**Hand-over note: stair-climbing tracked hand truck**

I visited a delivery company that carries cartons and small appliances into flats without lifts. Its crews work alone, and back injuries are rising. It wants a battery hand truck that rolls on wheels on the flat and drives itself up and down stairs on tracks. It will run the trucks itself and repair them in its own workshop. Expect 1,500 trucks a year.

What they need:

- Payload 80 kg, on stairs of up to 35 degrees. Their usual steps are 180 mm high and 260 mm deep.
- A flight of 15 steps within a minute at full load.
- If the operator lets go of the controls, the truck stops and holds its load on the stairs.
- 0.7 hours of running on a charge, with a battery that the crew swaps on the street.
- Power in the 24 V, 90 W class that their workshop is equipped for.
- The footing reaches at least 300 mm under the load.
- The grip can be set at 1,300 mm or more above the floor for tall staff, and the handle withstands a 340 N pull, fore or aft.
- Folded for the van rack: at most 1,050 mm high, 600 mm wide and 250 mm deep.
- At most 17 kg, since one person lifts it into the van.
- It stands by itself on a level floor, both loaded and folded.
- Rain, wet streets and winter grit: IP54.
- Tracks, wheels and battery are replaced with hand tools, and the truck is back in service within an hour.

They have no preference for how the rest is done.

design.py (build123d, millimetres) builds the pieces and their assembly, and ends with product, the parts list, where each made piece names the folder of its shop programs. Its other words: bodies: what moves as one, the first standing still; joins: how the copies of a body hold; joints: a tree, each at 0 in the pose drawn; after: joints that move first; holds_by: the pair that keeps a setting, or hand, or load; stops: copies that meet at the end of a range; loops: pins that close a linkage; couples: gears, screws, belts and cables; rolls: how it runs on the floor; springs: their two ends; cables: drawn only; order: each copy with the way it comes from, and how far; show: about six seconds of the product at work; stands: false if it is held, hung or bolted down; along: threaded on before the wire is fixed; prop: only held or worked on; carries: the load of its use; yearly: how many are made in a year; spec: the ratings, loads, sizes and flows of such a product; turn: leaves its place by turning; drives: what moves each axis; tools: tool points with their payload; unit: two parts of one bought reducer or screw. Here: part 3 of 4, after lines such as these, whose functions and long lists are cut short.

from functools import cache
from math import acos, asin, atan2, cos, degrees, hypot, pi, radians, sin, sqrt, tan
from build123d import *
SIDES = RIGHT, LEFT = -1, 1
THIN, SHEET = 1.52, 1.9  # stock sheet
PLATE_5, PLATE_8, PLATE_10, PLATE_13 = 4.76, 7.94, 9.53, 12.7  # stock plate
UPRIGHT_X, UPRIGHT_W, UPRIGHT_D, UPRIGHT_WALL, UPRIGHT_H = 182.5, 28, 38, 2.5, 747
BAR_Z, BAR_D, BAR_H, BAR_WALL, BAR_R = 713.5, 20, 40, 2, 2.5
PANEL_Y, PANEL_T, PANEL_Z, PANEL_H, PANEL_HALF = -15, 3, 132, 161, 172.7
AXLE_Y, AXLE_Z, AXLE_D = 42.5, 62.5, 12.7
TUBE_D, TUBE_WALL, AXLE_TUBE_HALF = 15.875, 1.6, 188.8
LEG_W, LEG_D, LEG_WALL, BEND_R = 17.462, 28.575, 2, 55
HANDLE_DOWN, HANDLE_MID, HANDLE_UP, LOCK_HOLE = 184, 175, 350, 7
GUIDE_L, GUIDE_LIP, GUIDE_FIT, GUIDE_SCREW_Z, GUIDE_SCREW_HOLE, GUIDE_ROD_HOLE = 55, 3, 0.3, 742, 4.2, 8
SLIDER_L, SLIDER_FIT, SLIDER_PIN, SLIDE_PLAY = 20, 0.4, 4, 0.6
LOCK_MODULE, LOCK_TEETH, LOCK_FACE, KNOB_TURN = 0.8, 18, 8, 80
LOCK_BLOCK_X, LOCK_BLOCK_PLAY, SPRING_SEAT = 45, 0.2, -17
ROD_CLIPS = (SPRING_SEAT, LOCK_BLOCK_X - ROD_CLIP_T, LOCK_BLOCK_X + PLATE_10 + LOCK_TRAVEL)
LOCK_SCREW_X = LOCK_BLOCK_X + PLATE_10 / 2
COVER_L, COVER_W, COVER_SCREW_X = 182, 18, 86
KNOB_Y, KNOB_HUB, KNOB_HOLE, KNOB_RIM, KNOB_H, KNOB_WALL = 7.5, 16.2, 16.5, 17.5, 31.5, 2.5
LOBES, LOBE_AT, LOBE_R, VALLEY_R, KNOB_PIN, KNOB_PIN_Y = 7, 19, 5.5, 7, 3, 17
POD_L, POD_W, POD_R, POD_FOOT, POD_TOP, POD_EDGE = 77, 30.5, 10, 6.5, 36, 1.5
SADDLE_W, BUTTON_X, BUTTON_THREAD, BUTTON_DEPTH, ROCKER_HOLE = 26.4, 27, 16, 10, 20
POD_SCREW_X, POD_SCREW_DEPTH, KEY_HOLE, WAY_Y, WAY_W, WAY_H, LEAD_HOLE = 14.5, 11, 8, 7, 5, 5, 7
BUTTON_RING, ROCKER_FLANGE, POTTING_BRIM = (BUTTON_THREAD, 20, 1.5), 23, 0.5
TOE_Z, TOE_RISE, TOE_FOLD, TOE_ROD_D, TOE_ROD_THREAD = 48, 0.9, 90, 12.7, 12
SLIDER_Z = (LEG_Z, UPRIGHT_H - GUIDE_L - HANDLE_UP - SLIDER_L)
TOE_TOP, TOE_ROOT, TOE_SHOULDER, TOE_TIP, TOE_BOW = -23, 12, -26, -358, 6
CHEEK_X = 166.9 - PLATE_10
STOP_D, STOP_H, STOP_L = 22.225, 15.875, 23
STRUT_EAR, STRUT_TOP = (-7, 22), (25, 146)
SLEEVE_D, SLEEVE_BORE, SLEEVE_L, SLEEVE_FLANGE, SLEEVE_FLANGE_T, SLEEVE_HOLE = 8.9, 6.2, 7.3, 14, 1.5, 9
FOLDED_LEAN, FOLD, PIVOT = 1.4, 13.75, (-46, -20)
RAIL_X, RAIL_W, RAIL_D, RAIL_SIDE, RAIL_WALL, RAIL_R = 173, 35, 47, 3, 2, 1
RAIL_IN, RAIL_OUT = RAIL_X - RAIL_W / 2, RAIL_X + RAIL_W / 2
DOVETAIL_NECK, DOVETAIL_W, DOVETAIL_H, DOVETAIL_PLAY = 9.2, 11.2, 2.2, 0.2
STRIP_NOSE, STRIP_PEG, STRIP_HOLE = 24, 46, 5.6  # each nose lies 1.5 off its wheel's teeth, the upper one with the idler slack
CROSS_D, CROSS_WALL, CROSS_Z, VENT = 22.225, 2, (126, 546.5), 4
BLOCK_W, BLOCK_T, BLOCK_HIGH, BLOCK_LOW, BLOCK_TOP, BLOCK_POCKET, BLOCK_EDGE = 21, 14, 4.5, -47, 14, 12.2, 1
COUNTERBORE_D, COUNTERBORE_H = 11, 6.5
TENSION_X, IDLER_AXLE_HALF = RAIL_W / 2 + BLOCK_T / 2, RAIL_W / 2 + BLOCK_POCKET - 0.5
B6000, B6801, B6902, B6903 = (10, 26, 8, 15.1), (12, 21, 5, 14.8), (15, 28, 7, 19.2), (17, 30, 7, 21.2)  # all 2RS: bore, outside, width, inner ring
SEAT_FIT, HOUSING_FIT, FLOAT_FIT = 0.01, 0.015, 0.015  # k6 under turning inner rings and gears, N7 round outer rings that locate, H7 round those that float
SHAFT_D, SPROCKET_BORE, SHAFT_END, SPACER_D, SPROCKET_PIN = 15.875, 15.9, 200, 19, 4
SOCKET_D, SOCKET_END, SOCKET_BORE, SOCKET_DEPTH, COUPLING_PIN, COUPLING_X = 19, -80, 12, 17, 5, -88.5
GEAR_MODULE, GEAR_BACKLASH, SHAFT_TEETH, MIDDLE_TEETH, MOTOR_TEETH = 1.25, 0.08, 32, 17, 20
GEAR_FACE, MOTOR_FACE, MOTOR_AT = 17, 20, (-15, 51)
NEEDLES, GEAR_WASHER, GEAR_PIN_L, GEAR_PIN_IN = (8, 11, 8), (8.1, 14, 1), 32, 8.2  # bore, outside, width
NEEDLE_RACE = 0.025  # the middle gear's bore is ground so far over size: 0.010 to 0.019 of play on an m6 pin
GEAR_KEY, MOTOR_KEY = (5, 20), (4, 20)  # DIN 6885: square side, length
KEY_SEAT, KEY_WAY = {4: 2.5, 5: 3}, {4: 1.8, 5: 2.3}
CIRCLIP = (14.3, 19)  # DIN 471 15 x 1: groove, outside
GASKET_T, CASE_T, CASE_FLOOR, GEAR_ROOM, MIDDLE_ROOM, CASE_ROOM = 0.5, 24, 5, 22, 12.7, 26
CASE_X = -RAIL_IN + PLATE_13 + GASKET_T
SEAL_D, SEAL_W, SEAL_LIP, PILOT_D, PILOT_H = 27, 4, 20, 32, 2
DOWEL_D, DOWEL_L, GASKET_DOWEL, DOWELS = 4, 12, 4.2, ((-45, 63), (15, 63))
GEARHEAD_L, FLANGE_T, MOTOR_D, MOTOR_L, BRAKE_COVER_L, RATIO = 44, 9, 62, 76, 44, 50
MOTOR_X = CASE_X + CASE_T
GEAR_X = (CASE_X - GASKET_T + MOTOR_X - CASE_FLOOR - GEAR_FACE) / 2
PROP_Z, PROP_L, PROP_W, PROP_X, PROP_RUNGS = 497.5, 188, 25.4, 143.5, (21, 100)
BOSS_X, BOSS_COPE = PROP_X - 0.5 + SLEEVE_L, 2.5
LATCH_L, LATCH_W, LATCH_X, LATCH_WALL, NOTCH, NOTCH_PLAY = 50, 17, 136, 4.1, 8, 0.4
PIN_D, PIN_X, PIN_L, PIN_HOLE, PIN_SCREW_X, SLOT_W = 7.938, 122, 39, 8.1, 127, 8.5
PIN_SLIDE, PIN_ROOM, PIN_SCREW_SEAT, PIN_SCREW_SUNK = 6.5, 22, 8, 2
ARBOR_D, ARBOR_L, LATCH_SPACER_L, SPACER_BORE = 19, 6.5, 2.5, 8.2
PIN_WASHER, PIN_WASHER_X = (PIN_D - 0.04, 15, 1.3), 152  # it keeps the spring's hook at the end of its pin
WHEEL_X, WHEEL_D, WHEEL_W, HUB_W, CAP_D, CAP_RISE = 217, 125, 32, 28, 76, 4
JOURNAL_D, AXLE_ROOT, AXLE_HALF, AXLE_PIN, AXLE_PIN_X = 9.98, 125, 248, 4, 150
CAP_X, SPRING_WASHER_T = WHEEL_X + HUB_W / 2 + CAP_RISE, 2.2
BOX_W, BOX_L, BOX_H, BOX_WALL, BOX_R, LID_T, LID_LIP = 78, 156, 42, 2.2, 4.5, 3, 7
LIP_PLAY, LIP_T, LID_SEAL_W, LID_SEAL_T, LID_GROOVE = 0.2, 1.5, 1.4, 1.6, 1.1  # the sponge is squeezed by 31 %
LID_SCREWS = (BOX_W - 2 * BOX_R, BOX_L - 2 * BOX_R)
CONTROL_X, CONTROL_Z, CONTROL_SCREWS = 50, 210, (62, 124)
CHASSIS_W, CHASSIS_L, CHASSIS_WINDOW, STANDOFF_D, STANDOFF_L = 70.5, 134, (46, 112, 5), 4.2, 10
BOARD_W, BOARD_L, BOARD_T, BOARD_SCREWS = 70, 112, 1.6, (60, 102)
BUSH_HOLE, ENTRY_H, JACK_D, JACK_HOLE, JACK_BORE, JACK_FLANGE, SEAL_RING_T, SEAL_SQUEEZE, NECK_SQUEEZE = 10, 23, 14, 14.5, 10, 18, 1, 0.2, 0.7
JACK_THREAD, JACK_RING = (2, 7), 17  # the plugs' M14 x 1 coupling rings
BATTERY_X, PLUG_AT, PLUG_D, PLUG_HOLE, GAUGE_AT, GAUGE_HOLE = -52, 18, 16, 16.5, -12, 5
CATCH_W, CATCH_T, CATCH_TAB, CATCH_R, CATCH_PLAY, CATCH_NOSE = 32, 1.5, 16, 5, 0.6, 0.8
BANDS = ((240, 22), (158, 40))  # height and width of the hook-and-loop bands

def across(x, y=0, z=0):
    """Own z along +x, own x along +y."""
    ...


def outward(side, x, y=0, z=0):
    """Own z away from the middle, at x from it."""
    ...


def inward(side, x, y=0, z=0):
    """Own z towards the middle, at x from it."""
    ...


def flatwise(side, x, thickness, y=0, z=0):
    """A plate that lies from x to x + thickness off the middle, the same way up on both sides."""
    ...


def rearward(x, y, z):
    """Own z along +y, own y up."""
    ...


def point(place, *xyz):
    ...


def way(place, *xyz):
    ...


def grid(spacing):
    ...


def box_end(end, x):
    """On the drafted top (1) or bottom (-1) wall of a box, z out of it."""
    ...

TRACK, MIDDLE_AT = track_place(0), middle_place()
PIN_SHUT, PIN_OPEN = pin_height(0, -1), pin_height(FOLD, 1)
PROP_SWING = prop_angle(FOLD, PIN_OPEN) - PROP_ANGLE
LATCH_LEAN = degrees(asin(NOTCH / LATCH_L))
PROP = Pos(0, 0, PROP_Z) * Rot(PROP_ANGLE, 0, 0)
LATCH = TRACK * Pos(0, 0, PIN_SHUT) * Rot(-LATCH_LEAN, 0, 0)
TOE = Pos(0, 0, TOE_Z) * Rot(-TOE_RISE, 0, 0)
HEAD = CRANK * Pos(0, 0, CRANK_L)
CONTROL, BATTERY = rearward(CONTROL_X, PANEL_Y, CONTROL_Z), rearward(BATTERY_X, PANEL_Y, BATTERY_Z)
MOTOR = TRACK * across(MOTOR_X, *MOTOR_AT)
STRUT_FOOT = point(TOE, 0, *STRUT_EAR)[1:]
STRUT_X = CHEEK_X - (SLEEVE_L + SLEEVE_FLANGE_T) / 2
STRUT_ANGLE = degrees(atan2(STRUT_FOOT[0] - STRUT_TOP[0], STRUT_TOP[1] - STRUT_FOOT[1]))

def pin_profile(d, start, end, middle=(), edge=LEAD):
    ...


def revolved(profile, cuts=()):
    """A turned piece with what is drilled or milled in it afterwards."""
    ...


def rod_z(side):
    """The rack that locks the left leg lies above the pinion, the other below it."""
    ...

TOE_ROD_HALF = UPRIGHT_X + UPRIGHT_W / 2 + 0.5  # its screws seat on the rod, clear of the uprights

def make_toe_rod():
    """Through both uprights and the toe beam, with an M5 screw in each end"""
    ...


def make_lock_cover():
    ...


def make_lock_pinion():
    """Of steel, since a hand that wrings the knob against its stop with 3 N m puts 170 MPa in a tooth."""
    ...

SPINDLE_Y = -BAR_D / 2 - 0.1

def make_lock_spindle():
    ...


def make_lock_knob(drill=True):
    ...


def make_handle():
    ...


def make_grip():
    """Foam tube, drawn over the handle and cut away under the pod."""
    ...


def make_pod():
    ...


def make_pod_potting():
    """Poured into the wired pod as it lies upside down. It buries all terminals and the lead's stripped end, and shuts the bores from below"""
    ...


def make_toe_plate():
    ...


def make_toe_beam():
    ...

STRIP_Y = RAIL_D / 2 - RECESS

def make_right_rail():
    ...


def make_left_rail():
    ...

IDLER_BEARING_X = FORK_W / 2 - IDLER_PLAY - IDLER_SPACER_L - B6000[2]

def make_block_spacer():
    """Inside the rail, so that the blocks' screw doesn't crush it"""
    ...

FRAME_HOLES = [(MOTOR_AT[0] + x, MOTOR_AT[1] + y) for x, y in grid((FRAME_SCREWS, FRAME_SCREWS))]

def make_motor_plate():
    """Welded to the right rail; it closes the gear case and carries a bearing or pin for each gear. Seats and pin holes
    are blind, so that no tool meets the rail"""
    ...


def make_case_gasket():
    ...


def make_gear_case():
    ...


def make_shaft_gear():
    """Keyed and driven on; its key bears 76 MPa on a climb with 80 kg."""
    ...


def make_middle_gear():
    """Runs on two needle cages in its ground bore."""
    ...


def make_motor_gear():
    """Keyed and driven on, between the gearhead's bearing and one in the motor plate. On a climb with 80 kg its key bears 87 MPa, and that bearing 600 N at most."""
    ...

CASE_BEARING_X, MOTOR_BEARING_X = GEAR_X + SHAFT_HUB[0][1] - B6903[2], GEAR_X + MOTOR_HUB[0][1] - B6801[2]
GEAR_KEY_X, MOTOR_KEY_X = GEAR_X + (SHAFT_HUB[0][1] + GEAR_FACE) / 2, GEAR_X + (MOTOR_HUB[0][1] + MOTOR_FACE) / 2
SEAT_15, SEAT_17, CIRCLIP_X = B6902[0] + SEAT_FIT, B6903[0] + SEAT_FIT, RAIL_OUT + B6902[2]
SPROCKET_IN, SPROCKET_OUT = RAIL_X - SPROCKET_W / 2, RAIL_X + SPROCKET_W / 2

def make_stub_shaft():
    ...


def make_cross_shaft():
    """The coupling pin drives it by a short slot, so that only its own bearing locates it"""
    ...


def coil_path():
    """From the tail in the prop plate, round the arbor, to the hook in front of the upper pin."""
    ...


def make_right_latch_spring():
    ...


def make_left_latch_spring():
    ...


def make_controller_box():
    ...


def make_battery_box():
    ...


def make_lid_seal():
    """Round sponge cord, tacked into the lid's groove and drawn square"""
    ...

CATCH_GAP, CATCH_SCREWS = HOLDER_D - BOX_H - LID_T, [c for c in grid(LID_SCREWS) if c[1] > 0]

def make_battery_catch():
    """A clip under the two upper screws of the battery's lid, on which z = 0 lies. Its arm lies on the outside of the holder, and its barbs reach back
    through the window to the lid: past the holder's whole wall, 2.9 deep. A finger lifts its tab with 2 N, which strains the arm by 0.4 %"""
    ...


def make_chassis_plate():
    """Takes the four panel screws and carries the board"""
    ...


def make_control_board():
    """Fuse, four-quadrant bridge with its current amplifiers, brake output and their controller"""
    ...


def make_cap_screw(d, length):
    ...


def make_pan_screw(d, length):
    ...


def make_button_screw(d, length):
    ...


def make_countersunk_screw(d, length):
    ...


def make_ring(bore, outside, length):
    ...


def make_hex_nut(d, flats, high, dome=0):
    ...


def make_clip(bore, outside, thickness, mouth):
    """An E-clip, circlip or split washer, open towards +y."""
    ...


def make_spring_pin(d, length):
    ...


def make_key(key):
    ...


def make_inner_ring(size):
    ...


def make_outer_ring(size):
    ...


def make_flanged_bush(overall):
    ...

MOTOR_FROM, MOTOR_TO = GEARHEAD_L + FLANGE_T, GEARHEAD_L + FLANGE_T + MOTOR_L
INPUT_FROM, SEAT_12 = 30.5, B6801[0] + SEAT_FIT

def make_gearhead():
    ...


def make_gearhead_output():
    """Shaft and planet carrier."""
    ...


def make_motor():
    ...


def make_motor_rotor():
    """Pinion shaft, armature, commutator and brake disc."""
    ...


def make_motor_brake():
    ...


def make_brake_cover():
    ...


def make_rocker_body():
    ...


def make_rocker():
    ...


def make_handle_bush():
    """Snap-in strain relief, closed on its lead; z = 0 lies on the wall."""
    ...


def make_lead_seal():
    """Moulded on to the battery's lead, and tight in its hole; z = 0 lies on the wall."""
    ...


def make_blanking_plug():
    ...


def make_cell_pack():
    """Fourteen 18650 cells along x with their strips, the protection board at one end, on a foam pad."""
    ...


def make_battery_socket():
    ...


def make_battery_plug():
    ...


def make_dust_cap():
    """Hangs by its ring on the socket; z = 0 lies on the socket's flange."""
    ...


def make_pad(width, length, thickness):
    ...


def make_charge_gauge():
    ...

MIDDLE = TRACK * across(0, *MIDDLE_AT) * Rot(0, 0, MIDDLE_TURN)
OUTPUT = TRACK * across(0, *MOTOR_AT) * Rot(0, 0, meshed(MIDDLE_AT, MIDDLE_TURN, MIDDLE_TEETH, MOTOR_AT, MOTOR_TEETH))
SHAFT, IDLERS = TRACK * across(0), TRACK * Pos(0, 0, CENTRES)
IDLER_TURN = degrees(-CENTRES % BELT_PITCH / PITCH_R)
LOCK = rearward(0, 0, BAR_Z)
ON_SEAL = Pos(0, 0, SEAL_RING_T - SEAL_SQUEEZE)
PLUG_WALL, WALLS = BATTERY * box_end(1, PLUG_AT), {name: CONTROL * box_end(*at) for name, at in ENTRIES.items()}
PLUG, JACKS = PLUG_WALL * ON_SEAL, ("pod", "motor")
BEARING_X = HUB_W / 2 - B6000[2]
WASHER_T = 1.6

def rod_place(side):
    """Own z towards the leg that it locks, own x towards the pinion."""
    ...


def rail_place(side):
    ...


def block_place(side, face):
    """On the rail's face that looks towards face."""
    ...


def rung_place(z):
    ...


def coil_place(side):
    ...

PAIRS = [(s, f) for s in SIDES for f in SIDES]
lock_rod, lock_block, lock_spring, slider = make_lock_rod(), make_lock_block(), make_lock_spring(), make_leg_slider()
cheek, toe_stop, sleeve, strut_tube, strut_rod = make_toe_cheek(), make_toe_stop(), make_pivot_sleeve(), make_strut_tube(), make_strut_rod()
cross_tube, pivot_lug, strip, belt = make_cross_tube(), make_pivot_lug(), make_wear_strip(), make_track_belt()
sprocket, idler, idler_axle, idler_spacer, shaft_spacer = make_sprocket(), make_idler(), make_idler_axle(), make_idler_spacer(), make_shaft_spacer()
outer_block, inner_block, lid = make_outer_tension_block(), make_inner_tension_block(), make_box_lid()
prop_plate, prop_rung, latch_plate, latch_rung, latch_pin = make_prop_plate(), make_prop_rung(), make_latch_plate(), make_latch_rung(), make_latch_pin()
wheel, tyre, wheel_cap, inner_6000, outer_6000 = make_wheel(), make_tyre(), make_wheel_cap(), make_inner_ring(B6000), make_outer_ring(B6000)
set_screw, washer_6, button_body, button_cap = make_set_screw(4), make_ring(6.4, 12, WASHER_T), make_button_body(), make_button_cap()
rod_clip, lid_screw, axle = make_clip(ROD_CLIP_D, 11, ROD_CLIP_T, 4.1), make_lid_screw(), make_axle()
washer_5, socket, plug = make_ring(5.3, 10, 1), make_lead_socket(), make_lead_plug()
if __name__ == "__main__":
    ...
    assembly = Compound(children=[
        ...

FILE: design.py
        *[outward(f, UPRIGHT_W / 2 + f * s * UPRIGHT_X, 0, GUIDE_SCREW_Z) * set_screw for s, f in PAIRS],  # Guide screw

        *[rod_place(s) * lock_rod for s in SIDES],  # Lock rod
        *[rod_place(s) * Pos(0, 0, z) * Rot(0, 0, 90 * s) * rod_clip for s in SIDES for z in ROD_CLIPS],  # Rod clip
        *[rod_place(s) * Pos(0, 0, -LOCK_BLOCK_X) * lock_spring for s in SIDES],  # Lock spring
        *[flatwise(s, LOCK_BLOCK_X, PLATE_10, 0, BAR_Z) * lock_block for s in SIDES],  # Lock block
        *[Pos(s * LOCK_SCREW_X, 0, BAR_Z - BAR_H / 2) * Rot(180, 0, 0) * make_countersunk_screw(3, 6) for s in SIDES],  # Lock screw
        Pos(0, 0, BAR_Z - BAR_H / 2 - THIN) * make_lock_cover(),  # Lock cover-1
        *[Pos(s * COVER_SCREW_X, 0, BAR_Z - BAR_H / 2 - THIN) * Rot(180, 0, 0) * make_button_screw(3, 5) for s in SIDES],  # Cover screw
        *[outward(RIGHT, UPRIGHT_X + UPRIGHT_W / 2, 0, rod_z(s)) * make_blanking_plug() for s in SIDES],  # Blanking plug
        LOCK * Rot(0, 0, -90) * make_lock_pinion(),  # Lock pinion-1
        LOCK * Pos(0, 0, SPINDLE_Y) * make_lock_spindle(),  # Lock spindle-1
        LOCK * Pos(0, 0, KNOB_Y) * make_lock_knob(),  # Lock knob-1
        Pos(0, KNOB_PIN_Y, BAR_Z) * make_spring_pin(KNOB_PIN, 16),  # Knob pin-1

        make_handle(),  # Handle-1
        HEAD * make_grip(),  # Grip-1
        *[Pos(s * UPRIGHT_X, 0, z) * slider for s in SIDES for z in SLIDER_Z],  # Leg slider
        *[across(s * UPRIGHT_X, 0, z + SLIDER_L / 2) * make_spring_pin(SLIDER_PIN, 22) for s in SIDES for z in SLIDER_Z],  # Slider pin
        HEAD * make_pod(),  # Pod-1
        *[HEAD * Pos(s * POD_SCREW_X, 0, LEG_W / 2 - LEG_WALL) * Rot(180, 0, 0) * make_button_screw(4, 10) for s in SIDES],  # Pod screw
        HEAD * Pos(0, 0, -LEG_W / 2) * Rot(180, 0, 0) * make_handle_bush(),  # Handle bush-1
        HEAD * make_pod_potting(),  # Pod potting-1
        *[HEAD * Pos(s * BUTTON_X, 0, POD_TOP) * make_ring(*BUTTON_RING) for s in SIDES],  # Button ring
        HEAD * Pos(0, 0, POD_TOP) * make_ring(ROCKER_HOLE, ROCKER_FLANGE, SEAL_RING_T),  # Rocker seal-1
        HEAD * Pos(-BUTTON_X, 0, POD_TOP) * button_body,  # Up button-1
        HEAD * Pos(-BUTTON_X, 0, POD_TOP) * button_cap,  # Up button cap-1
        HEAD * Pos(BUTTON_X, 0, POD_TOP) * button_body,  # Down button-1
        HEAD * Pos(BUTTON_X, 0, POD_TOP) * button_cap,  # Down button cap-1
        HEAD * Pos(0, 0, POD_TOP) * make_rocker_body(),  # Power switch-1
        HEAD * Pos(0, 0, POD_TOP) * make_rocker(),  # Power rocker-1

        TOE * make_toe_plate(),  # Toe plate-1
        TOE * make_toe_beam(),  # Toe beam-1
        *[TOE * flatwise(s, CHEEK_X, PLATE_10) * cheek for s in SIDES],  # Toe cheek
        *[flatwise(s, CHEEK_X + PLATE_10, STOP_L, -UPRIGHT_D / 2, point(TOE, 0, TOE_SHOULDER, TOE_TOP - PLATE_5)[2] - 0.1) * toe_stop for s in SIDES],  # Toe stop
        *[inward(s, CHEEK_X + PLATE_10, 0, TOE_Z) * make_flanged_bush(PLATE_10) for s in SIDES],  # Toe bush
        across(0, 0, TOE_Z) * make_toe_rod(),  # Toe rod-1
        *[outward(s, TOE_ROD_HALF, 0, TOE_Z) * make_ring(5.3, 15, 1.2) for s in SIDES],  # Toe rod washer
        *[outward(s, TOE_ROD_HALF + 1.2, 0, TOE_Z) * make_button_screw(5, 10) for s in SIDES],  # Toe rod screw
        *[Pos(s * STRUT_X, *STRUT_TOP) * Rot(STRUT_ANGLE, 0, 0) * strut_tube for s in SIDES],  # Strut tube
        *[Pos(s * STRUT_X, *STRUT_FOOT) * Rot(STRUT_ANGLE, 0, 0) * strut_rod for s in SIDES],  # Strut rod
        *[inward(s, CHEEK_X, *at) * sleeve for at in (STRUT_TOP, STRUT_FOOT) for s in SIDES],  # Pivot sleeve
        *[inward(s, BOSS_X, 0, PROP_Z) * sleeve for s in SIDES],  # Pivot sleeve
        *[inward(s, CHEEK_X - SLEEVE_L, *at) * washer_6 for at in (STRUT_TOP, STRUT_FOOT) for s in SIDES],  # Strut washer
        *[outward(s, CHEEK_X, *STRUT_TOP) * washer_6 for s in SIDES],  # Strut washer
        *[inward(s, CHEEK_X - SLEEVE_L - WASHER_T, *STRUT_TOP) * make_button_screw(6, 20) for s in SIDES],  # Upper strut screw
        *[inward(s, CHEEK_X - SLEEVE_L - WASHER_T, *STRUT_FOOT) * make_cap_screw(6, 16) for s in SIDES],  # Lower strut screw

        rail_place(RIGHT) * make_right_rail(),  # Right rail-1
        rail_place(LEFT) * make_left_rail(),  # Left rail-1
        *[TRACK * across(0, 0, z) * cross_tube for z in CROSS_Z],  # Cross tube
        *[TRACK * flatwise(s, RAIL_OUT, PLATE_8) * pivot_lug for s in SIDES],  # Pivot lug
        *[outward(s, RAIL_OUT, AXLE_Y, AXLE_Z) * make_flanged_bush(PLATE_8) for s in SIDES],  # Lug bush
        TRACK * across(-RAIL_IN) * make_motor_plate(),  # Motor plate-1
        *[rail_place(s) * Pos(0, STRIP_Y, 0) * strip for s in SIDES],  # Wear strip
        *[rail_place(s) * rearward(0, STRIP_Y - DOVETAIL_H, STRIP_PEG) * make_cap_screw(3, 6) for s in SIDES],  # Strip screw
        *[rail_place(s) * across(0) * belt for s in SIDES],  # Track belt
        *[rail_place(s) * across(0) * sprocket for s in SIDES],  # Sprocket
        *[IDLERS * across(s * RAIL_X) * Rot(0, 0, IDLER_TURN) * idler for s in SIDES],  # Idler
        *[IDLERS * outward(f, IDLER_BEARING_X + f * s * RAIL_X) * inner_6000 for s, f in PAIRS],  # Idler bearing inner
        *[IDLERS * outward(f, IDLER_BEARING_X + f * s * RAIL_X) * outer_6000 for s, f in PAIRS],  # Idler bearing outer
        *[IDLERS * outward(f, IDLER_BEARING_X + B6000[2] + f * s * RAIL_X) * idler_spacer for s, f in PAIRS],  # Idler spacer
        *[IDLERS * across(s * RAIL_X) * idler_axle for s in SIDES],  # Idler axle
        *[block_place(s, s) * outer_block for s in SIDES],  # Outer tension block
        *[block_place(s, -s) * inner_block for s in SIDES],  # Inner tension block
        *[IDLERS * across(s * RAIL_X, 0, BLOCK_LOW) * make_block_spacer() for s in SIDES],  # Block spacer
        *[block_place(s, s) * Pos(0, BLOCK_LOW, BLOCK_T - COUNTERBORE_H) * make_cap_screw(6, 55) for s in SIDES],  # Block screw
        *[IDLERS * Pos(s * RAIL_X + f * TENSION_X, 0, BLOCK_TOP) * washer_5 for s, f in PAIRS],  # Tension washer
        *[IDLERS * Pos(s * RAIL_X + f * TENSION_X, 0, BLOCK_TOP + 1) * make_cap_screw(5, 25) for s, f in PAIRS],  # Tension screw

        SHAFT * make_stub_shaft(),  # Stub shaft-1
        SHAFT * make_cross_shaft(),  # Cross shaft-1
        SHAFT * Pos(0, 0, COUPLING_X) * Rot(0, 90, 0) * make_spring_pin(COUPLING_PIN, 18),  # Coupling pin-1
        *[SHAFT * Pos(0, 0, s * RAIL_X) * Rot(0, 90, 0) * make_spring_pin(SPROCKET_PIN, 32) for s in SIDES],  # Sprocket pin
        *[TRACK * outward(s, SPROCKET_OUT) * shaft_spacer for s in SIDES],  # Shaft spacer
        *[TRACK * outward(s, RAIL_OUT) * make_inner_ring(B6902) for s in SIDES],  # Lug bearing inner
        *[TRACK * outward(s, RAIL_OUT) * make_outer_ring(B6902) for s in SIDES],  # Lug bearing outer
        *[TRACK * outward(s, CIRCLIP_X) * make_clip(*CIRCLIP, 1, 2) for s in SIDES],  # Shaft circlip
        SHAFT * Pos(0, 0, CASE_BEARING_X) * make_inner_ring(B6903),  # Case bearing inner-1
        SHAFT * Pos(0, 0, CASE_BEARING_X) * make_outer_ring(B6903),  # Case bearing outer-1
        SHAFT * Pos(0, 0, GEAR_X) * make_shaft_gear(),  # Shaft gear-1
        SHAFT * Pos(SEAT_17 / 2 - KEY_SEAT[5], 0, GEAR_KEY_X) * make_key(GEAR_KEY),  # Gear key-1
        MIDDLE * Pos(0, 0, GEAR_X) * make_middle_gear(),  # Middle gear-1
        *[MIDDLE * Pos(0, 0, GEAR_X + GEAR_FACE / 2 - k * NEEDLES[2]) * make_ring(NEEDLES[0] + NEEDLE_RACE, NEEDLES[1] + NEEDLE_RACE, NEEDLES[2]) for k in (1, 0)],  # Needle cage
        *[MIDDLE * Pos(0, 0, x) * make_ring(*GEAR_WASHER) for x in (CASE_X - GASKET_T, MOTOR_X - CASE_FLOOR - GEAR_WASHER[2])],  # Gear washer
        MIDDLE * Pos(0, 0, CASE_X - GASKET_T - GEAR_PIN_IN) * revolved(pin_profile(NEEDLES[0] + SEAT_FIT, 0, GEAR_PIN_L)),  # Gear pin-1
        OUTPUT * Pos(0, 0, GEAR_X) * make_motor_gear(),  # Motor gear-1
        OUTPUT * Pos(SEAT_12 / 2 - KEY_SEAT[4], 0, MOTOR_KEY_X) * make_key(MOTOR_KEY),  # Motor key-1
        OUTPUT * Pos(0, 0, MOTOR_BEARING_X) * make_inner_ring(B6801),  # Motor bearing inner-1
        OUTPUT * Pos(0, 0, MOTOR_BEARING_X) * make_outer_ring(B6801),  # Motor bearing outer-1
        SHAFT * Pos(0, 0, CASE_X - GASKET_T) * make_case_gasket(),  # Case gasket-1
        SHAFT * Pos(0, 0, CASE_X) * make_gear_case(),  # Gear case-1
        SHAFT * Pos(0, 0, MOTOR_X - CASE_FLOOR) * make_ring(SOCKET_D, SEAL_D, SEAL_W),  # Shaft seal-1
        *[SHAFT * Pos(*c, CASE_X - DOWEL_L / 2 - 1) * revolved(pin_profile(DOWEL_D, 0, DOWEL_L, edge=0.4)) for c in DOWELS],  # Case dowel
        MOTOR * make_gearhead(),  # Gearhead-1
        OUTPUT * Pos(0, 0, MOTOR_X) * make_gearhead_output(),  # Gearhead output-1
        MOTOR * Pos(0, 0, INPUT_FROM) * make_ring(8, 13, GEARHEAD_L - INPUT_FROM - 1),  # Gearhead input-1
        MOTOR * make_motor(),  # Motor-1
        MOTOR * make_motor_rotor(),  # Motor rotor-1
        MOTOR * make_motor_brake(),  # Motor brake-1
        MOTOR * make_brake_cover(),  # Brake cover-1
        *[SHAFT * Pos(*c, MOTOR_X + MOTOR_FROM) * washer_5 for c in FRAME_HOLES],  # Motor washer
        *[SHAFT * Pos(*c, MOTOR_X + MOTOR_FROM + 1) * make_cap_screw(5, 90) for c in FRAME_HOLES],  # Motor screw

        *[PROP * flatwise(s, PROP_X, PLATE_5) * prop_plate for s in SIDES],  # Prop plate
        *[PROP * across(0, 0, -z) * prop_rung for z in PROP_RUNGS],  # Prop rung
        *[inward(s, BOSS_X - SLEEVE_L, 0, PROP_Z) * make_pan_screw(6, 20) for s in SIDES],  # Prop screw
        *[LATCH * flatwise(s, LATCH_X, PLATE_5) * latch_plate for s in SIDES],  # Latch plate
        *[rung_place(z) * latch_rung for z in (0, LATCH_L)],  # Latch rung
        *[rung_place(z) * Rot(90 - 90 * s, 0, 0) * Pos(0, 0, PIN_X) * latch_pin for z in (0, LATCH_L) for s in SIDES],  # Latch pin
        *[rung_place(z) * Pos(TUBE_D / 2 - PIN_SCREW_SUNK, 0, s * PIN_SCREW_X) * Rot(0, 90, 0) * make_button_screw(4, 8) for z in (0, LATCH_L) for s in SIDES],  # Pin screw
        *[LATCH * outward(s, LATCH_X + PLATE_5 + 0.1) * make_ring(SPACER_BORE, 12, LATCH_SPACER_L) for s in SIDES],  # Latch spacer
        *[LATCH * outward(s, PROP_X + PLATE_5 + 0.1) * make_ring(SPACER_BORE, ARBOR_D, ARBOR_L) for s in SIDES],  # Spring arbor
        *[LATCH * outward(s, PIN_WASHER_X, 0, LATCH_L) * make_ring(*PIN_WASHER) for s in SIDES],  # Pin washer
        coil_place(RIGHT) * make_right_latch_spring(),  # Right latch spring-1
        coil_place(LEFT) * make_left_latch_spring(),  # Left latch spring-1

        *[outward(s, 0, AXLE_Y, AXLE_Z) * axle for s in SIDES],  # Axle
        *[Pos(s * AXLE_PIN_X, AXLE_Y, AXLE_Z) * make_spring_pin(AXLE_PIN, 16) for s in SIDES],  # Axle pin
        *[across(s * WHEEL_X, AXLE_Y, AXLE_Z) * wheel for s in SIDES],  # Wheel
        *[across(s * WHEEL_X, AXLE_Y, AXLE_Z) * tyre for s in SIDES],  # Tyre
        *[outward(f, BEARING_X + f * s * WHEEL_X, AXLE_Y, AXLE_Z) * inner_6000 for s, f in PAIRS],  # Wheel bearing inner
        *[outward(f, BEARING_X + f * s * WHEEL_X, AXLE_Y, AXLE_Z) * outer_6000 for s, f in PAIRS],  # Wheel bearing outer
        *[across(s * WHEEL_X - BEARING_X, AXLE_Y, AXLE_Z) * make_ring(10.2, 14, 2 * BEARING_X) for s in SIDES],  # Wheel spacer
        *[outward(f, HUB_W / 2 + f * s * WHEEL_X, AXLE_Y, AXLE_Z) * wheel_cap for s, f in PAIRS],  # Wheel cap
        *[outward(f, HUB_W / 2 + f * s * WHEEL_X, AXLE_Y, AXLE_Z) * make_ring(10.2, 14, CAP_RISE) for s, f in PAIRS],  # Cap hub
        *[outward(s, CAP_X, AXLE_Y, AXLE_Z) * make_ring(10.5, 20, 2) for s in SIDES],  # Axle washer
        *[outward(s, CAP_X + 2, AXLE_Y, AXLE_Z) * make_clip(10.2, 18.1, SPRING_WASHER_T, 1) for s in SIDES],  # Split washer
        *[outward(s, CAP_X + 2 + SPRING_WASHER_T, AXLE_Y, AXLE_Z) * make_hex_nut(10, 16, 8, 20) for s in SIDES],  # Axle nut

        CONTROL * make_controller_box(),  # Controller box-1
        CONTROL * Pos(0, 0, BOX_WALL) * make_chassis_plate(),  # Chassis plate-1
        *[CONTROL * Pos(*c, BOX_WALL) * make_ring(3, STANDOFF_D, STANDOFF_L) for c in grid(BOARD_SCREWS)],  # Standoff
        CONTROL * Pos(0, 0, BOX_WALL + STANDOFF_L) * make_control_board(),  # Control board-1
        *[CONTROL * Pos(*c, BOX_WALL + STANDOFF_L + BOARD_T) * make_pan_screw(3, 6) for c in grid(BOARD_SCREWS)],  # Board screw
        *[CONTROL * Pos(*c, -PANEL_T) * Rot(180, 0, 0) * make_button_screw(4, 10) for c in grid(CONTROL_SCREWS)],  # Panel screw
        *[WALLS[name] * make_ring(JACK_D, JACK_FLANGE, SEAL_RING_T) for name in JACKS],  # Jack seal
        *[WALLS[name] * Pos(0, 0, -BOX_WALL - 3) * make_hex_nut(JACK_D, 17, 3) for name in JACKS],  # Jack nut
        WALLS["pod"] * ON_SEAL * socket,  # Pod socket-1
        WALLS["pod"] * ON_SEAL * plug,  # Pod plug-1
        WALLS["motor"] * ON_SEAL * socket,  # Motor socket-1
        WALLS["motor"] * ON_SEAL * plug,  # Motor plug-1
        WALLS["battery"] * make_lead_seal(),  # Lead seal-1
        *[box * Pos(0, 0, BOX_H) * lid for box in (CONTROL, BATTERY)],  # Box lid
        *[box * Pos(0, 0, BOX_H + LID_GROOVE) * make_lid_seal() for box in (CONTROL, BATTERY)],  # Lid seal
        *[box * Pos(*c, BOX_H + LID_T + (CATCH_T if box is BATTERY and c in CATCH_SCREWS else 0)) * lid_screw for box in (CONTROL, BATTERY) for c in grid(LID_SCREWS)],  # Lid screw
        CONTROL * Pos(0, BANDS[0][0] - CONTROL_Z, BOX_H + LID_T) * make_pad(BOX_W - 2, BANDS[0][1], 1),  # Upper band-1

        CONTROL * Pos(0, BANDS[1][0] - CONTROL_Z + 3, BOX_H + LID_T) * make_pad(BOX_W - 2, BANDS[1][1], 1),  # Lower band-1
        BATTERY * make_battery_box(),  # Battery box-1
        BATTERY * Pos(0, -3, BOX_WALL) * make_cell_pack(),  # Cell pack-1
        BATTERY * Pos(0, 0, BOX_H + LID_T) * make_battery_catch(),  # Battery catch-1
        PLUG_WALL * make_ring(PLUG_D, 19, SEAL_RING_T),  # Socket seal-1
        PLUG * make_battery_socket(),  # Battery socket-1
        PLUG_WALL * Pos(0, 0, -BOX_WALL - 3) * make_hex_nut(PLUG_D, 19, 3),  # Socket nut-1
        PLUG * Pos(0, 0, 1.5) * Rot(0, 0, 18) * make_dust_cap(),  # Dust cap-1
        PLUG * make_battery_plug(),  # Battery plug-1
        BATTERY * box_end(1, GAUGE_AT) * make_charge_gauge(),  # Charge gauge-1
    ])


# What the shop is told

def copies(name, *numbers):
    return [f"{name}-{n}" for n in numbers]


def every(name, count):
    return copies(name, *range(1, count + 1))


def made(name, material, finish, **more):
    return {name: {"folder": name.lower().replace(" ", "_"), "material": material, "finish": finish, **more}}


def bought(name, sold_as, finish=None, **more):
    return {name: {"bought": sold_as, **({"finish": finish} if finish else {}), **more}}


def thread(male, d, pitch, start, end):
    return {"threads": [{"male": male, "d": d, "pitch": pitch, "from": [0, 0, start], "to": [0, 0, end]}]}


def put(names, direction=None, travel=0, **more):
    return {"put": [names] if isinstance(names, str) else names, **({"from": list(direction), "travel": travel} if direction else {}), **more}


def group(name, *steps):
    return {"group": name, "steps": list(steps)}


def moves(*legs):
    return [[length * c for c in direction] for direction, length in legs]


def run(body, *points, place=Location()):
    return [[body, point(place, *p)] for p in points]


def coil(spine, radius, pitch):
    """Points and headings of a lead wound round a curve, six to a turn; the pitch goes from the first to the second."""
    curve = Edge.make_spline([Vector(p) for p in spine])
    steps, points = 6 * round(2 * curve.length / sum(pitch)), []
    for k in range(steps + 1):
        t, turn = k / steps, k * pi / 3
        u = t * (2 * pitch[0] + t * (pitch[1] - pitch[0])) / sum(pitch)
        along = curve % u
        back = along.cross(Vector(1, 0, 0)).normalized()
        side = back.cross(along)
        back *= 0.55 if abs((curve @ u).Z - BAR_Z) < 34 else 1  # squeezed between crossbar and knob
        points.append(["frame", list(curve @ u + (back * cos(turn) + side * sin(turn)) * radius),
                       list(((side * cos(turn) - back * sin(turn)) * 2 * pi * radius + along * pitch[1]).normalized())])
    return points


PROFILE, PLATE, SOFT_SHEET = "aluminium 6063-T6", "aluminium 6061-T6", "aluminium 5052-H32"
SHAFT_STEEL, GEAR_STEEL, PIN_STEEL = "steel C45", "case-hardening steel 16MnCr5", "stainless steel 303"
GREY, RED, BLACK, BLACK_PLASTIC = "#bfc2c4 paint", "#c8262c paint", "#101010 paint", "#1a1a1c plastic"
DC_MOTOR = "brushed DC motor 24 V 90 W 3000 rpm with winding thermistor and spring-applied brake 0.5 N m"
GEARBOX, SPRING_STEEL = "planetary gearbox 50:1, 70 mm square, rated 25 N m", "stainless spring steel 301"
STRUT, CASTOR = "gas strut 6/14, 120 N, stroke 20, 96 mm between 9 mm eyes", "castor wheel 125 x 32, 120 kg"
GUARD, BUSH = "thread guard with steel hub for castor wheel 125", "flanged plain bush 1/2 x 19/32 x {} in"
UP_BUTTON, DOWN_BUTTON = (f"momentary push button switch M16 x 1, IP65, 3 A, {colour}" for colour in ("green", "yellow"))
ROCKER = "round rocker switch 20 mm, IP65, 6 A, red"
POLES = {"pod": "4 poles of 2 A", "motor": "2 poles of 15 A and 4 of 2 A"}
X, Y, Z = (1, 0, 0), (0, 1, 0), (0, 0, 1)
NX, NY, NZ = (-1, 0, 0), (0, -1, 0), (0, 0, -1)
RAIL_UP, RAIL_DOWN, RAIL_BACK, RAIL_FRONT = way(TRACK, *Z), way(TRACK, *NZ), way(TRACK, *Y), way(TRACK, *NY)
OUT, IN, NUMBER = {RIGHT: NX, LEFT: X}, {RIGHT: X, LEFT: NX}, {RIGHT: 1, LEFT: 2}
NAMED = {RIGHT: "right", LEFT: "left"}
SHAFT_RPM = 4000 / RATIO * MOTOR_TEETH / SHAFT_TEETH
BOARD = CONTROL * Pos(0, 0, BOX_WALL + STANDOFF_L + BOARD_T)
SOCKETS = {"pod": (10, 46), "battery": (-15, 46), "motor": (-15, -7), "brake": (20, -46)}  # on the board


def of(side, name):
    return f"{name}-{NUMBER[side]}"


def pair(side, name):
    """The two of four copies that belong to one side: the one towards -x, then the one towards +x."""
    return copies(name, 2 * NUMBER[side] - 1, 2 * NUMBER[side])


def rail(side):
    return f"{NAMED[side].capitalize()} rail-1"


def upright(side):
    return f"{NAMED[side].capitalize()} upright-1"


def both(steps):
    return [step for side in SIDES for step in steps(side)]


def inwards(name, *heights):
    """Points on the axis of a lead's entry into the controller."""
    return [[*p, way(WALLS[name], *NZ)] for p in run("frame", *((0, 0, z) for z in heights), place=WALLS[name])]


def to_board(name):
    return [["frame", point(BOARD, *SOCKETS[name], 4)]]


def into_motor_plug(x):
    return [[*p, way(WALLS["motor"], *NZ)] for p in run("frame", (x, 0, 15), place=WALLS["motor"] * ON_SEAL)]


def rod_clips(side):
    return copies("Rod clip", *range(3 * NUMBER[side] - 2, 3 * NUMBER[side] + 1))


def lock_steps(side):
    return [put(of(side, "Lock spring"), path=moves((OUT[side], 5), (NZ, 60))), put(of(side, "Lock rod"), NX, 400), put(rod_clips(side), NZ, 50)]


def idler_steps(s):
    bearings = list(zip(pair(s, "Idler bearing inner"), pair(s, "Idler bearing outer"), pair(s, "Idler spacer"), (NX, X)))
    return [group(f"{NAMED[s]} idler", put(of(s, "Idler")), *(step for inner, outer, spacer, out in bearings for step in (put([inner, outer], out, 20), put(spacer, out, 10)))),
            put(of(s, "Block spacer"), RAIL_UP, 90), put(f"@{NAMED[s]} idler", RAIL_UP, 70), put(of(s, "Idler axle"), OUT[s], 80),
            # Hooked over the pivot lug and seated on its sprocket, the belt passes the rail's top with 3.6 mm to spare while the idler is slack
            put(of(s, "Track belt"), in_place="wound"),
            put(of(s, "Outer tension block"), OUT[s], 30), put(of(s, "Inner tension block"), IN[s], 30), put(of(s, "Block screw"), OUT[s], 70),
            put(pair(s, "Tension washer"), RAIL_UP, 20), put(pair(s, "Tension screw"), RAIL_UP, 45)]


def wheel_steps(s):
    (near, far), caps = zip(pair(s, "Wheel bearing inner"), pair(s, "Wheel bearing outer")), [list(c) for c in zip(pair(s, "Wheel cap"), pair(s, "Cap hub"))][::s]
    return [group(f"{NAMED[s]} wheel", put([of(s, "Wheel"), of(s, "Tyre")]), put(list(near), NX, 20), put(of(s, "Wheel spacer"), X, 30), put(list(far), X, 20)),
            put(caps[0], OUT[s], 60), put(f"@{NAMED[s]} wheel", OUT[s], 60), put(caps[1], OUT[s], 30), *(put(of(s, name), OUT[s], 20) for name in ("Axle washer", "Split washer", "Axle nut"))]


def lid_steps(n):
    return [group(f"lid {n}", put(f"Box lid-{n}"), put(f"Lid seal-{n}", NY, 20)), put(f"@lid {n}", Y, 20)]


def strut_steps(s):
    n = NUMBER[s]
    stack = ([f"Strut washer-{n + 4}"], copies("Pivot sleeve", n, n + 2), [of(s, "Strut tube"), of(s, "Strut rod")], copies("Strut washer", n, n + 2),
             [of(s, "Upper strut screw"), of(s, "Lower strut screw")])
    return [put(names, path=moves((IN[s], 30), (Z, 15), (Y, 100))) for names in stack]


def latch_spring(side):
    return f"{NAMED[side].capitalize()} latch spring-1"


def spring_tip(side, end):
    x, y, z = coil_path() @ end
    return point(coil_place(side), x, y, side * z)


def pin_steps(s):
    pins = copies("Latch pin", NUMBER[s], NUMBER[s] + 2)
    return [put(of(s, "Latch spacer"), RAIL_BACK, 40), put(pins, OUT[s], 50), put([of(s, "Spring arbor"), of(s, "Pin washer")], OUT[s], 20), put(latch_spring(s), OUT[s], 25)]


def jack_steps(name):
    out, n = way(WALLS[name], *Z), JACKS.index(name) + 1
    return [put(f"Jack seal-{n}", out, 10), put(f"{name.capitalize()} socket-1", out, 20), put(f"Jack nut-{n}", path=moves((way(WALLS[name], *NZ), 11), (Y, 35)))]


product = {
    "name": "Stair-climbing tracked hand truck",
    "yearly": 1500,
    "pieces": {
        **made("Right upright", PLATE, GREY), **made("Left upright", PLATE, GREY), **made("Crossbar", PROFILE, GREY), **made("Panel", PROFILE, GREY),
        **made("Battery holder", SOFT_SHEET, GREY), **made("Wheel bracket", PLATE, GREY), **made("Axle tube", PLATE, GREY), **made("Strut lug", PLATE, GREY),
        **made("Prop boss", PLATE, GREY), **made("Foot plate", PLATE, GREY), **made("Handle guide", "acetal (POM)", BLACK_PLASTIC),
        **made("Lock rod", PIN_STEEL, "stainless steel"), **made("Lock spring", "stainless steel 304", "stainless steel"), **made("Lock block", PLATE, "aluminium"),
        **made("Lock cover", SOFT_SHEET, GREY), **made("Lock pinion", SHAFT_STEEL, "zinc steel"), **made("Lock spindle", PIN_STEEL, "stainless steel"),
        **made("Lock knob", "ABS", "#ee2a20 plastic"),
        **made("Handle", PLATE, BLACK), **made("Leg slider", "acetal (POM)", BLACK_PLASTIC), **made("Pod", PLATE, "aluminium"),
        **made("Toe plate", SOFT_SHEET, RED), **made("Toe beam", PROFILE, RED), **made("Toe cheek", PLATE, RED), **made("Toe stop", PLATE, RED),
        **made("Toe rod", PLATE, "aluminium"), **made("Pivot sleeve", PIN_STEEL, "stainless steel"),
        **made("Right rail", PLATE, RED), **made("Left rail", PLATE, RED), **made("Cross tube", PROFILE, RED), **made("Pivot lug", PLATE, RED), **made("Motor plate", PLATE, RED),
        **made("Wear strip", "HDPE", BLACK_PLASTIC), **made("Sprocket", PLATE, "black anodised"), **made("Idler", PLATE, "black anodised"),
        **made("Idler spacer", PIN_STEEL, "stainless steel"), **made("Idler axle", PIN_STEEL, "stainless steel"),
        **made("Outer tension block", PLATE, GREY), **made("Inner tension block", PLATE, GREY), **made("Block spacer", PROFILE, "aluminium"),
        **made("Stub shaft", SHAFT_STEEL, "zinc steel"), **made("Cross shaft", SHAFT_STEEL, "chrome"), **made("Shaft spacer", PIN_STEEL, "stainless steel"),
        **made("Shaft gear", GEAR_STEEL, "steel"), **made("Middle gear", GEAR_STEEL, "steel"), **made("Motor gear", GEAR_STEEL, "steel"),
        **made("Case gasket", "rubber NBR", "black rubber"), **made("Gear case", PLATE, "aluminium"),
        **made("Prop plate", PLATE, RED), **made("Prop rung", PROFILE, RED), **made("Latch plate", PLATE, RED), **made("Latch rung", PROFILE, RED),
        **made("Latch pin", PIN_STEEL, "stainless steel"), **made("Right latch spring", SPRING_STEEL, "stainless steel"), **made("Left latch spring", SPRING_STEEL, "stainless steel"),
        **made("Axle", SHAFT_STEEL, "zinc steel"), **made("Battery catch", "acetal (POM)", BLACK_PLASTIC, flexible=True),
        **made("Controller box", "ABS V0", BLACK_PLASTIC), **made("Battery box", "ABS V0", BLACK_PLASTIC), **made("Box lid", "ABS V0", BLACK_PLASTIC),
        **made("Chassis plate", SOFT_SHEET, "aluminium"), **made("Control board", "FR4", "green"),

        **bought("Guide screw", "ISO4026 M4x4"), **bought("Pin screw", "ISO7380 M4x8", "zinc steel"), **bought("Lock screw", "ISO10642 M3x6"), **bought("Rod clip", "DIN6799 5"),
        **bought("Toe rod washer", "large washer ISO 7093, 5.3 x 15 x 1.2", "zinc steel", material="steel"), **bought("Toe rod screw", "ISO7380 M5x10"),
        **bought("Cover screw", "ISO7380 M3x5"), **bought("Pod screw", "ISO7380 M4x10", "blackened steel"), **bought("Strut washer", "ISO7089 M6", "zinc steel"),
        **bought("Upper strut screw", "ISO7380 M6x20", "blackened steel"), **bought("Lower strut screw", "ISO4762 M6x16", "blackened steel"),
        **bought("Strip screw", "ISO4762 M3x6"), **bought("Block screw", "ISO4762 M6x55", "blackened steel"), **bought("Tension screw", "ISO4762 M5x25", "blackened steel"),
        **bought("Tension washer", "ISO7089 M5", "blackened steel"), **bought("Case dowel", "ISO2338 4x12"),
        **bought("Motor washer", "ISO7089 M5", "blackened steel"), **bought("Motor screw", "ISO4762 M5x90", "blackened steel"),
        **bought("Prop screw", "ISO7045 M6x20"), **bought("Axle washer", "ISO7089 M10"), **bought("Axle nut", "DIN1587 M10"),
        **bought("Split washer", "spring lock washer DIN 127 B 10", "zinc steel", material="spring steel"),
        **bought("Standoff", "STANDOFF M3x10"), **bought("Board screw", "ISO7045 M3x6"), **bought("Panel screw", "ISO7380 M4x10", "zinc steel"),
        **bought("Lid screw", "countersunk thread-forming screw 3 x 12", "zinc steel", material="steel", **thread(True, 3, -1.3, -1.5, -12)),
        **{f"{name} bearing {ring}": {"bought": f"BEARING {size}"} for name, size in (("Idler", 6000), ("Wheel", 6000), ("Lug", 6902), ("Case", 6903), ("Motor", 6801)) for ring in ("inner", "outer")},
        **bought("Knob pin", "spring pin ISO 8752 3 x 16", "blackened steel", material="spring steel"),
        **bought("Slider pin", "spring pin ISO 8752 4 x 22", "blackened steel", material="spring steel"),
        **bought("Axle pin", "spring pin ISO 8752 4 x 16", "zinc steel", material="spring steel"),
        **bought("Coupling pin", "spring pin ISO 8752 5 x 18", "zinc steel", material="spring steel"),
        **bought("Sprocket pin", "spring pin ISO 8752 4 x 32", "zinc steel", material="spring steel"),
        **bought("Gear key", "parallel key DIN 6885 A 5 x 5 x 20", "steel", material="steel C45"), **bought("Motor key", "parallel key DIN 6885 A 4 x 4 x 20", "steel", material="steel C45"),
        **bought("Gear pin", "hardened and ground dowel pin ISO 8734 8 m6 x 32", "steel", material="bearing steel 100Cr6"),
        **bought("Needle cage", "needle roller bearing cage K 8 x 11 x 8", "steel", material="bearing steel 100Cr6", grams=1),
        **bought("Gear washer", "shim washer DIN 988 8 x 14 x 1", "steel", material="spring steel"),
        **bought("Shaft circlip", "circlip DIN 471 15 x 1", "blackened steel", material="spring steel", flexible=True),
        **bought("Blanking plug", "push-in blanking plug 7 mm", "#bfc2c4 plastic", material="LDPE"),
        **bought("Toe bush", BUSH.format("3/8"), BLACK_PLASTIC, material="PA6-GF30"),
        **bought("Lug bush", BUSH.format("5/16"), BLACK_PLASTIC, material="PA6-GF30"),
        **bought("Latch spacer", "nylon spacer 8.2 x 12 x 2.5", "grey plastic", material="PA6"), **bought("Spring arbor", "nylon spacer 8.2 x 19 x 6.5", BLACK_PLASTIC, material="PA6"),
        **bought("Pin washer", "push-on retaining washer for a 5/16 in shaft, 15 mm across", "zinc steel", material="spring steel", grams=0.4),
        **bought("Shaft seal", "radial lip seal 19 x 27 x 4 NBR", "black rubber", material="rubber NBR"),
        **bought("Grip", "foam grip tube, 2.5 mm wall, cut to 480 mm", "#2a2a2c rubber", material="foam", grams=40),
        **bought("Strut tube", STRUT, BLACK, material="steel", grams=45), **bought("Strut rod", STRUT, "blackened steel", material="steel", grams=12),
        **bought("Wheel", CASTOR, BLACK_PLASTIC, material="PP"), **bought("Tyre", CASTOR, "#1c1d20 plastic", material="TPU"),
        **bought("Wheel cap", GUARD, BLACK_PLASTIC, material="PA6"), **bought("Cap hub", GUARD, "zinc steel", material="steel"),
        **bought("Track belt", "endless timing belt 1512-8M-25 with aramid cord, nylon-faced teeth, a 4 mm guide rib and a lugged back", "black rubber", material="rubber CR"),
        **bought("Lid seal", "EPDM sponge cord 1.6 mm", "black rubber", material="foam"),
        **bought("Wheel spacer", "spacer tube 10.2 x 14 x 12", "zinc steel", material="steel"),
        **bought("Gearhead", GEARBOX, BLACK, material="aluminium A380", grams=490), **bought("Gearhead output", GEARBOX, "steel", material="steel", grams=250),
        **bought("Gearhead input", GEARBOX, "steel", material="steel"),
        **bought("Motor", DC_MOTOR, BLACK, material="steel", grams=620), **bought("Motor rotor", DC_MOTOR, "copper", material="steel", grams=360),
        **bought("Motor brake", DC_MOTOR, "zinc steel", material="steel", grams=200), **bought("Brake cover", DC_MOTOR, BLACK, material="steel", grams=70),
        **bought("Up button", UP_BUTTON, BLACK_PLASTIC, material="PA6", grams=5, **thread(True, BUTTON_THREAD, 1, 0, -8)), **bought("Up button cap", UP_BUTTON, "#0c9a58 plastic", material="PC", grams=1),
        **bought("Down button", DOWN_BUTTON, BLACK_PLASTIC, material="PA6", grams=5, **thread(True, BUTTON_THREAD, 1, 0, -8)), **bought("Down button cap", DOWN_BUTTON, "#f7d417 plastic", material="PC", grams=1),
        **bought("Power switch", ROCKER, BLACK_PLASTIC, material="PA6", grams=5), **bought("Power rocker", ROCKER, "#c81e1e plastic", material="PC", grams=1),
        **bought("Button ring", "sealing ring DIN 7603 A 16 x 20 x 1.5", "aluminium", material="aluminium 1050-H14"),
        **bought("Rocker seal", "flat sealing ring 20 x 23 x 1 EPDM", "black rubber", material="rubber EPDM"),
        **bought("Pod potting", "two-part polyurethane potting resin", BLACK_PLASTIC, material="TPU"),
        **bought("Handle bush", "snap-in strain relief bush for a 10 mm hole and a 4.4 mm lead", BLACK_PLASTIC, material="PA6"),
        **bought("Lead seal", "sealing strain relief for a 13 mm hole, moulded on a 5 mm lead", "black rubber", material="rubber EPDM"),
        **{f"{name.capitalize()} socket": {"bought": f"keyed panel socket M14 x 1, IP65, {poles}, with pigtails", "finish": BLACK_PLASTIC, "material": "PA6", "grams": 8,
                                           "threads": [*thread(True, JACK_D, 1, 0, -9)["threads"], *thread(True, JACK_D, 1, 1.5, JACK_THREAD[1])["threads"]]} for name, poles in POLES.items()},
        **{f"{name.capitalize()} plug": {"bought": f"keyed plug with M14 x 1 screw ring, IP65, {poles}, moulded on its lead", "finish": BLACK_PLASTIC, "material": "PA6", "grams": 6,
                                         **thread(False, JACK_D, 1, *JACK_THREAD)} for name, poles in POLES.items()},
        **bought("Jack nut", "panel nut M14 x 1", BLACK_PLASTIC, material="PA6", **thread(False, JACK_D, 1, 0, 3)),
        **bought("Jack seal", "flat sealing ring 14 x 18 x 1 EPDM", "black rubber", material="rubber EPDM"),
        **bought("Socket seal", "flat sealing ring 16 x 19 x 1 EPDM", "black rubber", material="rubber EPDM"),
        **bought("Upper band", "self-adhesive hook-and-loop tape 22 mm", "#0c0c0c plastic", material="fabric"),
        **bought("Lower band", "self-adhesive hook-and-loop tape 40 mm", "#0c0c0c plastic", material="fabric"),
        **bought("Cell pack", "lithium-ion battery pack 7S2P 18650, 24 V 5 Ah, charged to 28.0 V, with 10 A fuse, protection board and thermistor", "#2f6fc0 plastic", material="steel", grams=680),
        **bought("Battery socket", "GX16 panel socket, IP65, with female contacts, 4 paired, 14 A", "nickel", material="zinc", grams=9, threads=[*thread(True, PLUG_D, 1, 0, -7.5)["threads"], *thread(True, PLUG_D, 1, 1.5, 8)["threads"]]),
        **bought("Socket nut", "GX16 panel nut M16 x 1", "nickel", material="zinc", **thread(False, PLUG_D, 1, 0, 3)),
        **bought("Battery plug", "GX16 cable plug, IP65, 4 pins paired, 14 A", "nickel", material="zinc", grams=14, **thread(False, PLUG_D, 1, 3, 8)),
        **bought("Dust cap", "GX16 rubber dust cap", "black rubber", material="rubber"),
        **bought("Charge gauge", "self-adhesive battery gauge 24 V with test key", "#55575a plastic", material="PET", grams=4),
    },
    "bodies": {
        "frame": ["Right upright-1", "Left upright-1"],
        "tracks": ["Right rail-1", "Left rail-1", *every("Cross tube", 2), *every("Pivot lug", 2), *every("Lug bush", 2), "Motor plate-1", *every("Wear strip", 2), *every("Strip screw", 2),
                   *every("Track belt", 2), *every("Block spacer", 2), *every("Idler bearing inner", 4), *every("Idler spacer", 4),
                   *every("Idler axle", 2), *every("Outer tension block", 2), *every("Inner tension block", 2), *every("Block screw", 2), *every("Tension washer", 4), *every("Tension screw", 4),
                   *every("Lug bearing outer", 2), "Case bearing outer-1", "Motor bearing outer-1", "Gear pin-1", *every("Gear washer", 2), "Case gasket-1",
                   "Gear case-1", "Shaft seal-1", *every("Case dowel", 2), "Gearhead-1", "Motor-1", "Motor brake-1", "Brake cover-1", *every("Motor washer", 4), *every("Motor screw", 4)],
        "drive shaft": ["Stub shaft-1", "Cross shaft-1", "Coupling pin-1", *every("Sprocket", 2), *every("Sprocket pin", 2), *every("Shaft spacer", 2), *every("Lug bearing inner", 2),
                        *every("Shaft circlip", 2), "Case bearing inner-1", "Shaft gear-1", "Gear key-1"],
        "middle gear": ["Middle gear-1", *every("Needle cage", 2)],
        "gearhead output": ["Gearhead output-1", "Motor gear-1", "Motor key-1", "Motor bearing inner-1"],
        "rotor": ["Motor rotor-1", "Gearhead input-1"],
        **{f"{NAMED[s]} idler": [of(s, "Idler"), *pair(s, "Idler bearing outer")] for s in SIDES},
        "prop": [*every("Prop plate", 2), *every("Prop rung", 2)],
        "latch": [*every("Latch plate", 2), *every("Latch rung", 2), *every("Latch pin", 4), *every("Pin screw", 4), *every("Latch spacer", 2), *every("Spring arbor", 2), *every("Pin washer", 2)],
        "handle": ["Handle-1", "Grip-1", *every("Leg slider", 4), *every("Slider pin", 4), "Pod-1", *every("Pod screw", 2), "Handle bush-1", "Up button-1", "Down button-1", "Power switch-1",
                   *every("Button ring", 2), "Rocker seal-1", "Pod potting-1"],
        "up key": ["Up button cap-1"], "down key": ["Down button cap-1"], "rocker": ["Power rocker-1"],
        "knob": ["Lock knob-1", "Lock spindle-1", "Lock pinion-1", "Knob pin-1"],
        **{f"{NAMED[s]} rod": [of(s, "Lock rod"), *rod_clips(s)] for s in SIDES},
        "toe": ["Toe plate-1", "Toe beam-1", *every("Toe cheek", 2), *every("Toe stop", 2), *every("Toe bush", 2), *copies("Pivot sleeve", 3, 4), *copies("Strut washer", 3, 4), *every("Lower strut screw", 2)],
        **{f"{NAMED[s]} strut {end}": [of(s, f"Strut {end}")] for s in SIDES for end in ("tube", "rod")},
        **{f"{NAMED[s]} wheel": [of(s, "Wheel"), of(s, "Tyre"), *pair(s, "Wheel bearing outer")] for s in SIDES},
    },
    "joins": [
        # Main frame, toe plate, track frame, prop and latch are TIG welded in jigs, then powder coated.
        *([name, upright(s), "weld"] for s in SIDES for name in ("Crossbar-1", "Panel-1", of(s, "Wheel bracket"), of(s, "Strut lug"), of(s, "Prop boss"), of(s, "Foot plate"))),
        *(["Axle tube-1", of(s, "Wheel bracket"), "weld"] for s in SIDES), ["Battery holder-1", "Panel-1", "weld"], ["Toe beam-1", "Toe plate-1", "weld"],
        *([of(s, "Toe cheek"), name, "weld"] for s in SIDES for name in ("Toe plate-1", "Toe beam-1", of(s, "Toe stop"))),
        *([name, rail(s), "weld"] for s in SIDES for name in (*every("Cross tube", 2), of(s, "Pivot lug"))), ["Motor plate-1", rail(RIGHT), "weld"],
        *([rung, side, "weld"] for part in ("Prop", "Latch") for rung in every(f"{part} rung", 2) for side in every(f"{part} plate", 2)),
        # Medium thread locker on all that turns or shakes. The guide screws are pegs in their guides, and clamp nothing.
        *([screw, upright(s), "glue"] for s in SIDES for screw in pair(s, "Guide screw")),
        *([of(s, screw), of(s, seat), "glue"] for s in SIDES for screw, seat in (("Prop screw", "Prop boss"), ("Upper strut screw", "Strut lug"), ("Lower strut screw", "Toe cheek"),
                                                                                 ("Block screw", "Inner tension block"))),
        *([screw, of(s, "Idler axle"), "glue"] for s in SIDES for screw in pair(s, "Tension screw")),
        *([screw, pin, "glue"] for screw, pin in zip(every("Pin screw", 4), every("Latch pin", 4))),
        *([screw, "Toe rod-1", "glue"] for screw in every("Toe rod screw", 2)), *([screw, "Motor plate-1", "glue"] for screw in every("Motor screw", 4)),
        *([plug, upright(RIGHT), "snap"] for plug in every("Blanking plug", 2)), ["Knob pin-1", "Lock spindle-1", "press"], ["Knob pin-1", "Lock knob-1", "press"],
        ["Grip-1", "Handle-1", "glue"], *([pin, "Handle-1", "press"] for pin in every("Slider pin", 4)), ["Power switch-1", "Pod-1", "snap"], ["Pod potting-1", "Pod-1", "glue"],
        *([of(s, bush), of(s, seat), "press"] for s in SIDES for bush, seat in (("Toe bush", "Toe cheek"), ("Lug bush", "Pivot lug"), ("Lug bearing outer", "Pivot lug"))),
        *([ring, of(s, name), "press"] for s in SIDES for name in ("Idler", "Wheel") for ring in pair(s, f"{name} bearing outer")),
        *([name, "Stub shaft-1", "press"] for name in ("Lug bearing inner-1", "Case bearing inner-1", "Shaft gear-1", "Coupling pin-1", "Sprocket pin-1")),
        *([name, "Gearhead output-1", "press"] for name in ("Motor gear-1", "Motor bearing inner-1")), *([of(s, "Sprocket pin"), of(s, "Sprocket"), "press"] for s in SIDES),
        *([of(s, "Axle pin"), name, "press"] for s in SIDES for name in (of(s, "Axle"), "Axle tube-1")),
        *([name, "Cross shaft-1", "press"] for name in ("Lug bearing inner-2", "Sprocket pin-2")),
        *([name, "Motor plate-1", "press"] for name in ("Gear pin-1", *every("Case dowel", 2))), ["Shaft seal-1", "Gear case-1", "press"],
        ["Shaft circlip-1", "Stub shaft-1", "snap"], ["Shaft circlip-2", "Cross shaft-1", "snap"], *([of(s, "Pin washer"), f"Latch pin-{NUMBER[s] + 2}", "press"] for s in SIDES),
        *([name, "Chassis plate-1", "press"] for name in every("Standoff", 4)),  # they clinch themselves in
        ["Lead seal-1", "Controller box-1", "snap"], ["Handle bush-1", "Handle-1", "snap"],
        ["Chassis plate-1", "Controller box-1", "glue"],  # double-sided tape, which also seals round the panel screws
        *([f"Lid seal-{n}", f"Box lid-{n}", "glue"] for n in (1, 2)), ["Upper band-1", "Box lid-1", "glue"], ["Lower band-1", "Box lid-1", "glue"],
        ["Battery catch-1", "Battery holder-1", "snap"],
        ["Battery box-1", "Battery holder-1", "rests"], ["Cell pack-1", "Battery box-1", "glue"], ["Charge gauge-1", "Battery box-1", "glue"],
        ["Dust cap-1", "Battery socket-1", "press"],  # its rubber ring is stretched over the thread
        ["Gearhead input-1", "Motor rotor-1", "press"],  # the motor's shaft is the gearhead's first sun wheel
    ],
    "joints": [
        {"name": "fold", "type": "hinge", "on": "frame", "moves": "tracks", "at": [0, AXLE_Y, AXLE_Z], "axis": NX, "range": [0, FOLD + 1.5]},  # widest at the prop's dead centre
        {"name": "prop", "type": "hinge", "on": "frame", "moves": "prop", "at": [0, 0, PROP_Z], "axis": X, "range": [0, PROP_SWING + 1]},
        {"name": "latch", "type": "turn-slide", "on": "tracks", "moves": "latch", "at": point(LATCH, 0, 0, 0), "axis": RAIL_UP, "about": X,
         "range": {"slide": [0, PIN_OPEN - PIN_SHUT], "turn": [0, LATCH_LEAN]}, "after": {"latch.turn": LATCH_LEAN}, "holds_by": ["Latch pin-3", "Right rail-1"]},
        {"name": "drive", "type": "hinge", "on": "tracks", "moves": "drive shaft", "at": point(TRACK, 0, 0, 0), "axis": X},
        {"name": "middle gear", "type": "hinge", "on": "tracks", "moves": "middle gear", "at": point(MIDDLE, 0, 0, GEAR_X + GEAR_FACE / 2), "axis": X},
        {"name": "gearhead", "type": "hinge", "on": "tracks", "moves": "gearhead output", "at": point(OUTPUT, 0, 0, MOTOR_X), "axis": X},
        {"name": "rotor", "type": "hinge", "on": "tracks", "moves": "rotor", "at": point(MOTOR, 0, 0, MOTOR_FROM), "axis": X},
        *({"name": f"{NAMED[s]} idler", "type": "hinge", "on": "tracks", "moves": f"{NAMED[s]} idler", "at": point(IDLERS, s * RAIL_X, 0, 0), "axis": X} for s in SIDES),
        # The lock holds the handle at its four holes; between them the operator does.
        {"name": "handle", "type": "slide", "on": "frame", "moves": "handle", "at": [UPRIGHT_X, 0, BAR_Z], "axis": Z, "range": [-HANDLE_DOWN, HANDLE_UP],
         "after": {"knob": KNOB_TURN}, "holds_by": ["Lock rod-2", "Handle-1"]},
        {"name": "knob", "type": "hinge", "on": "frame", "moves": "knob", "at": [0, 0, BAR_Z], "axis": NY, "range": [0, KNOB_TURN]},
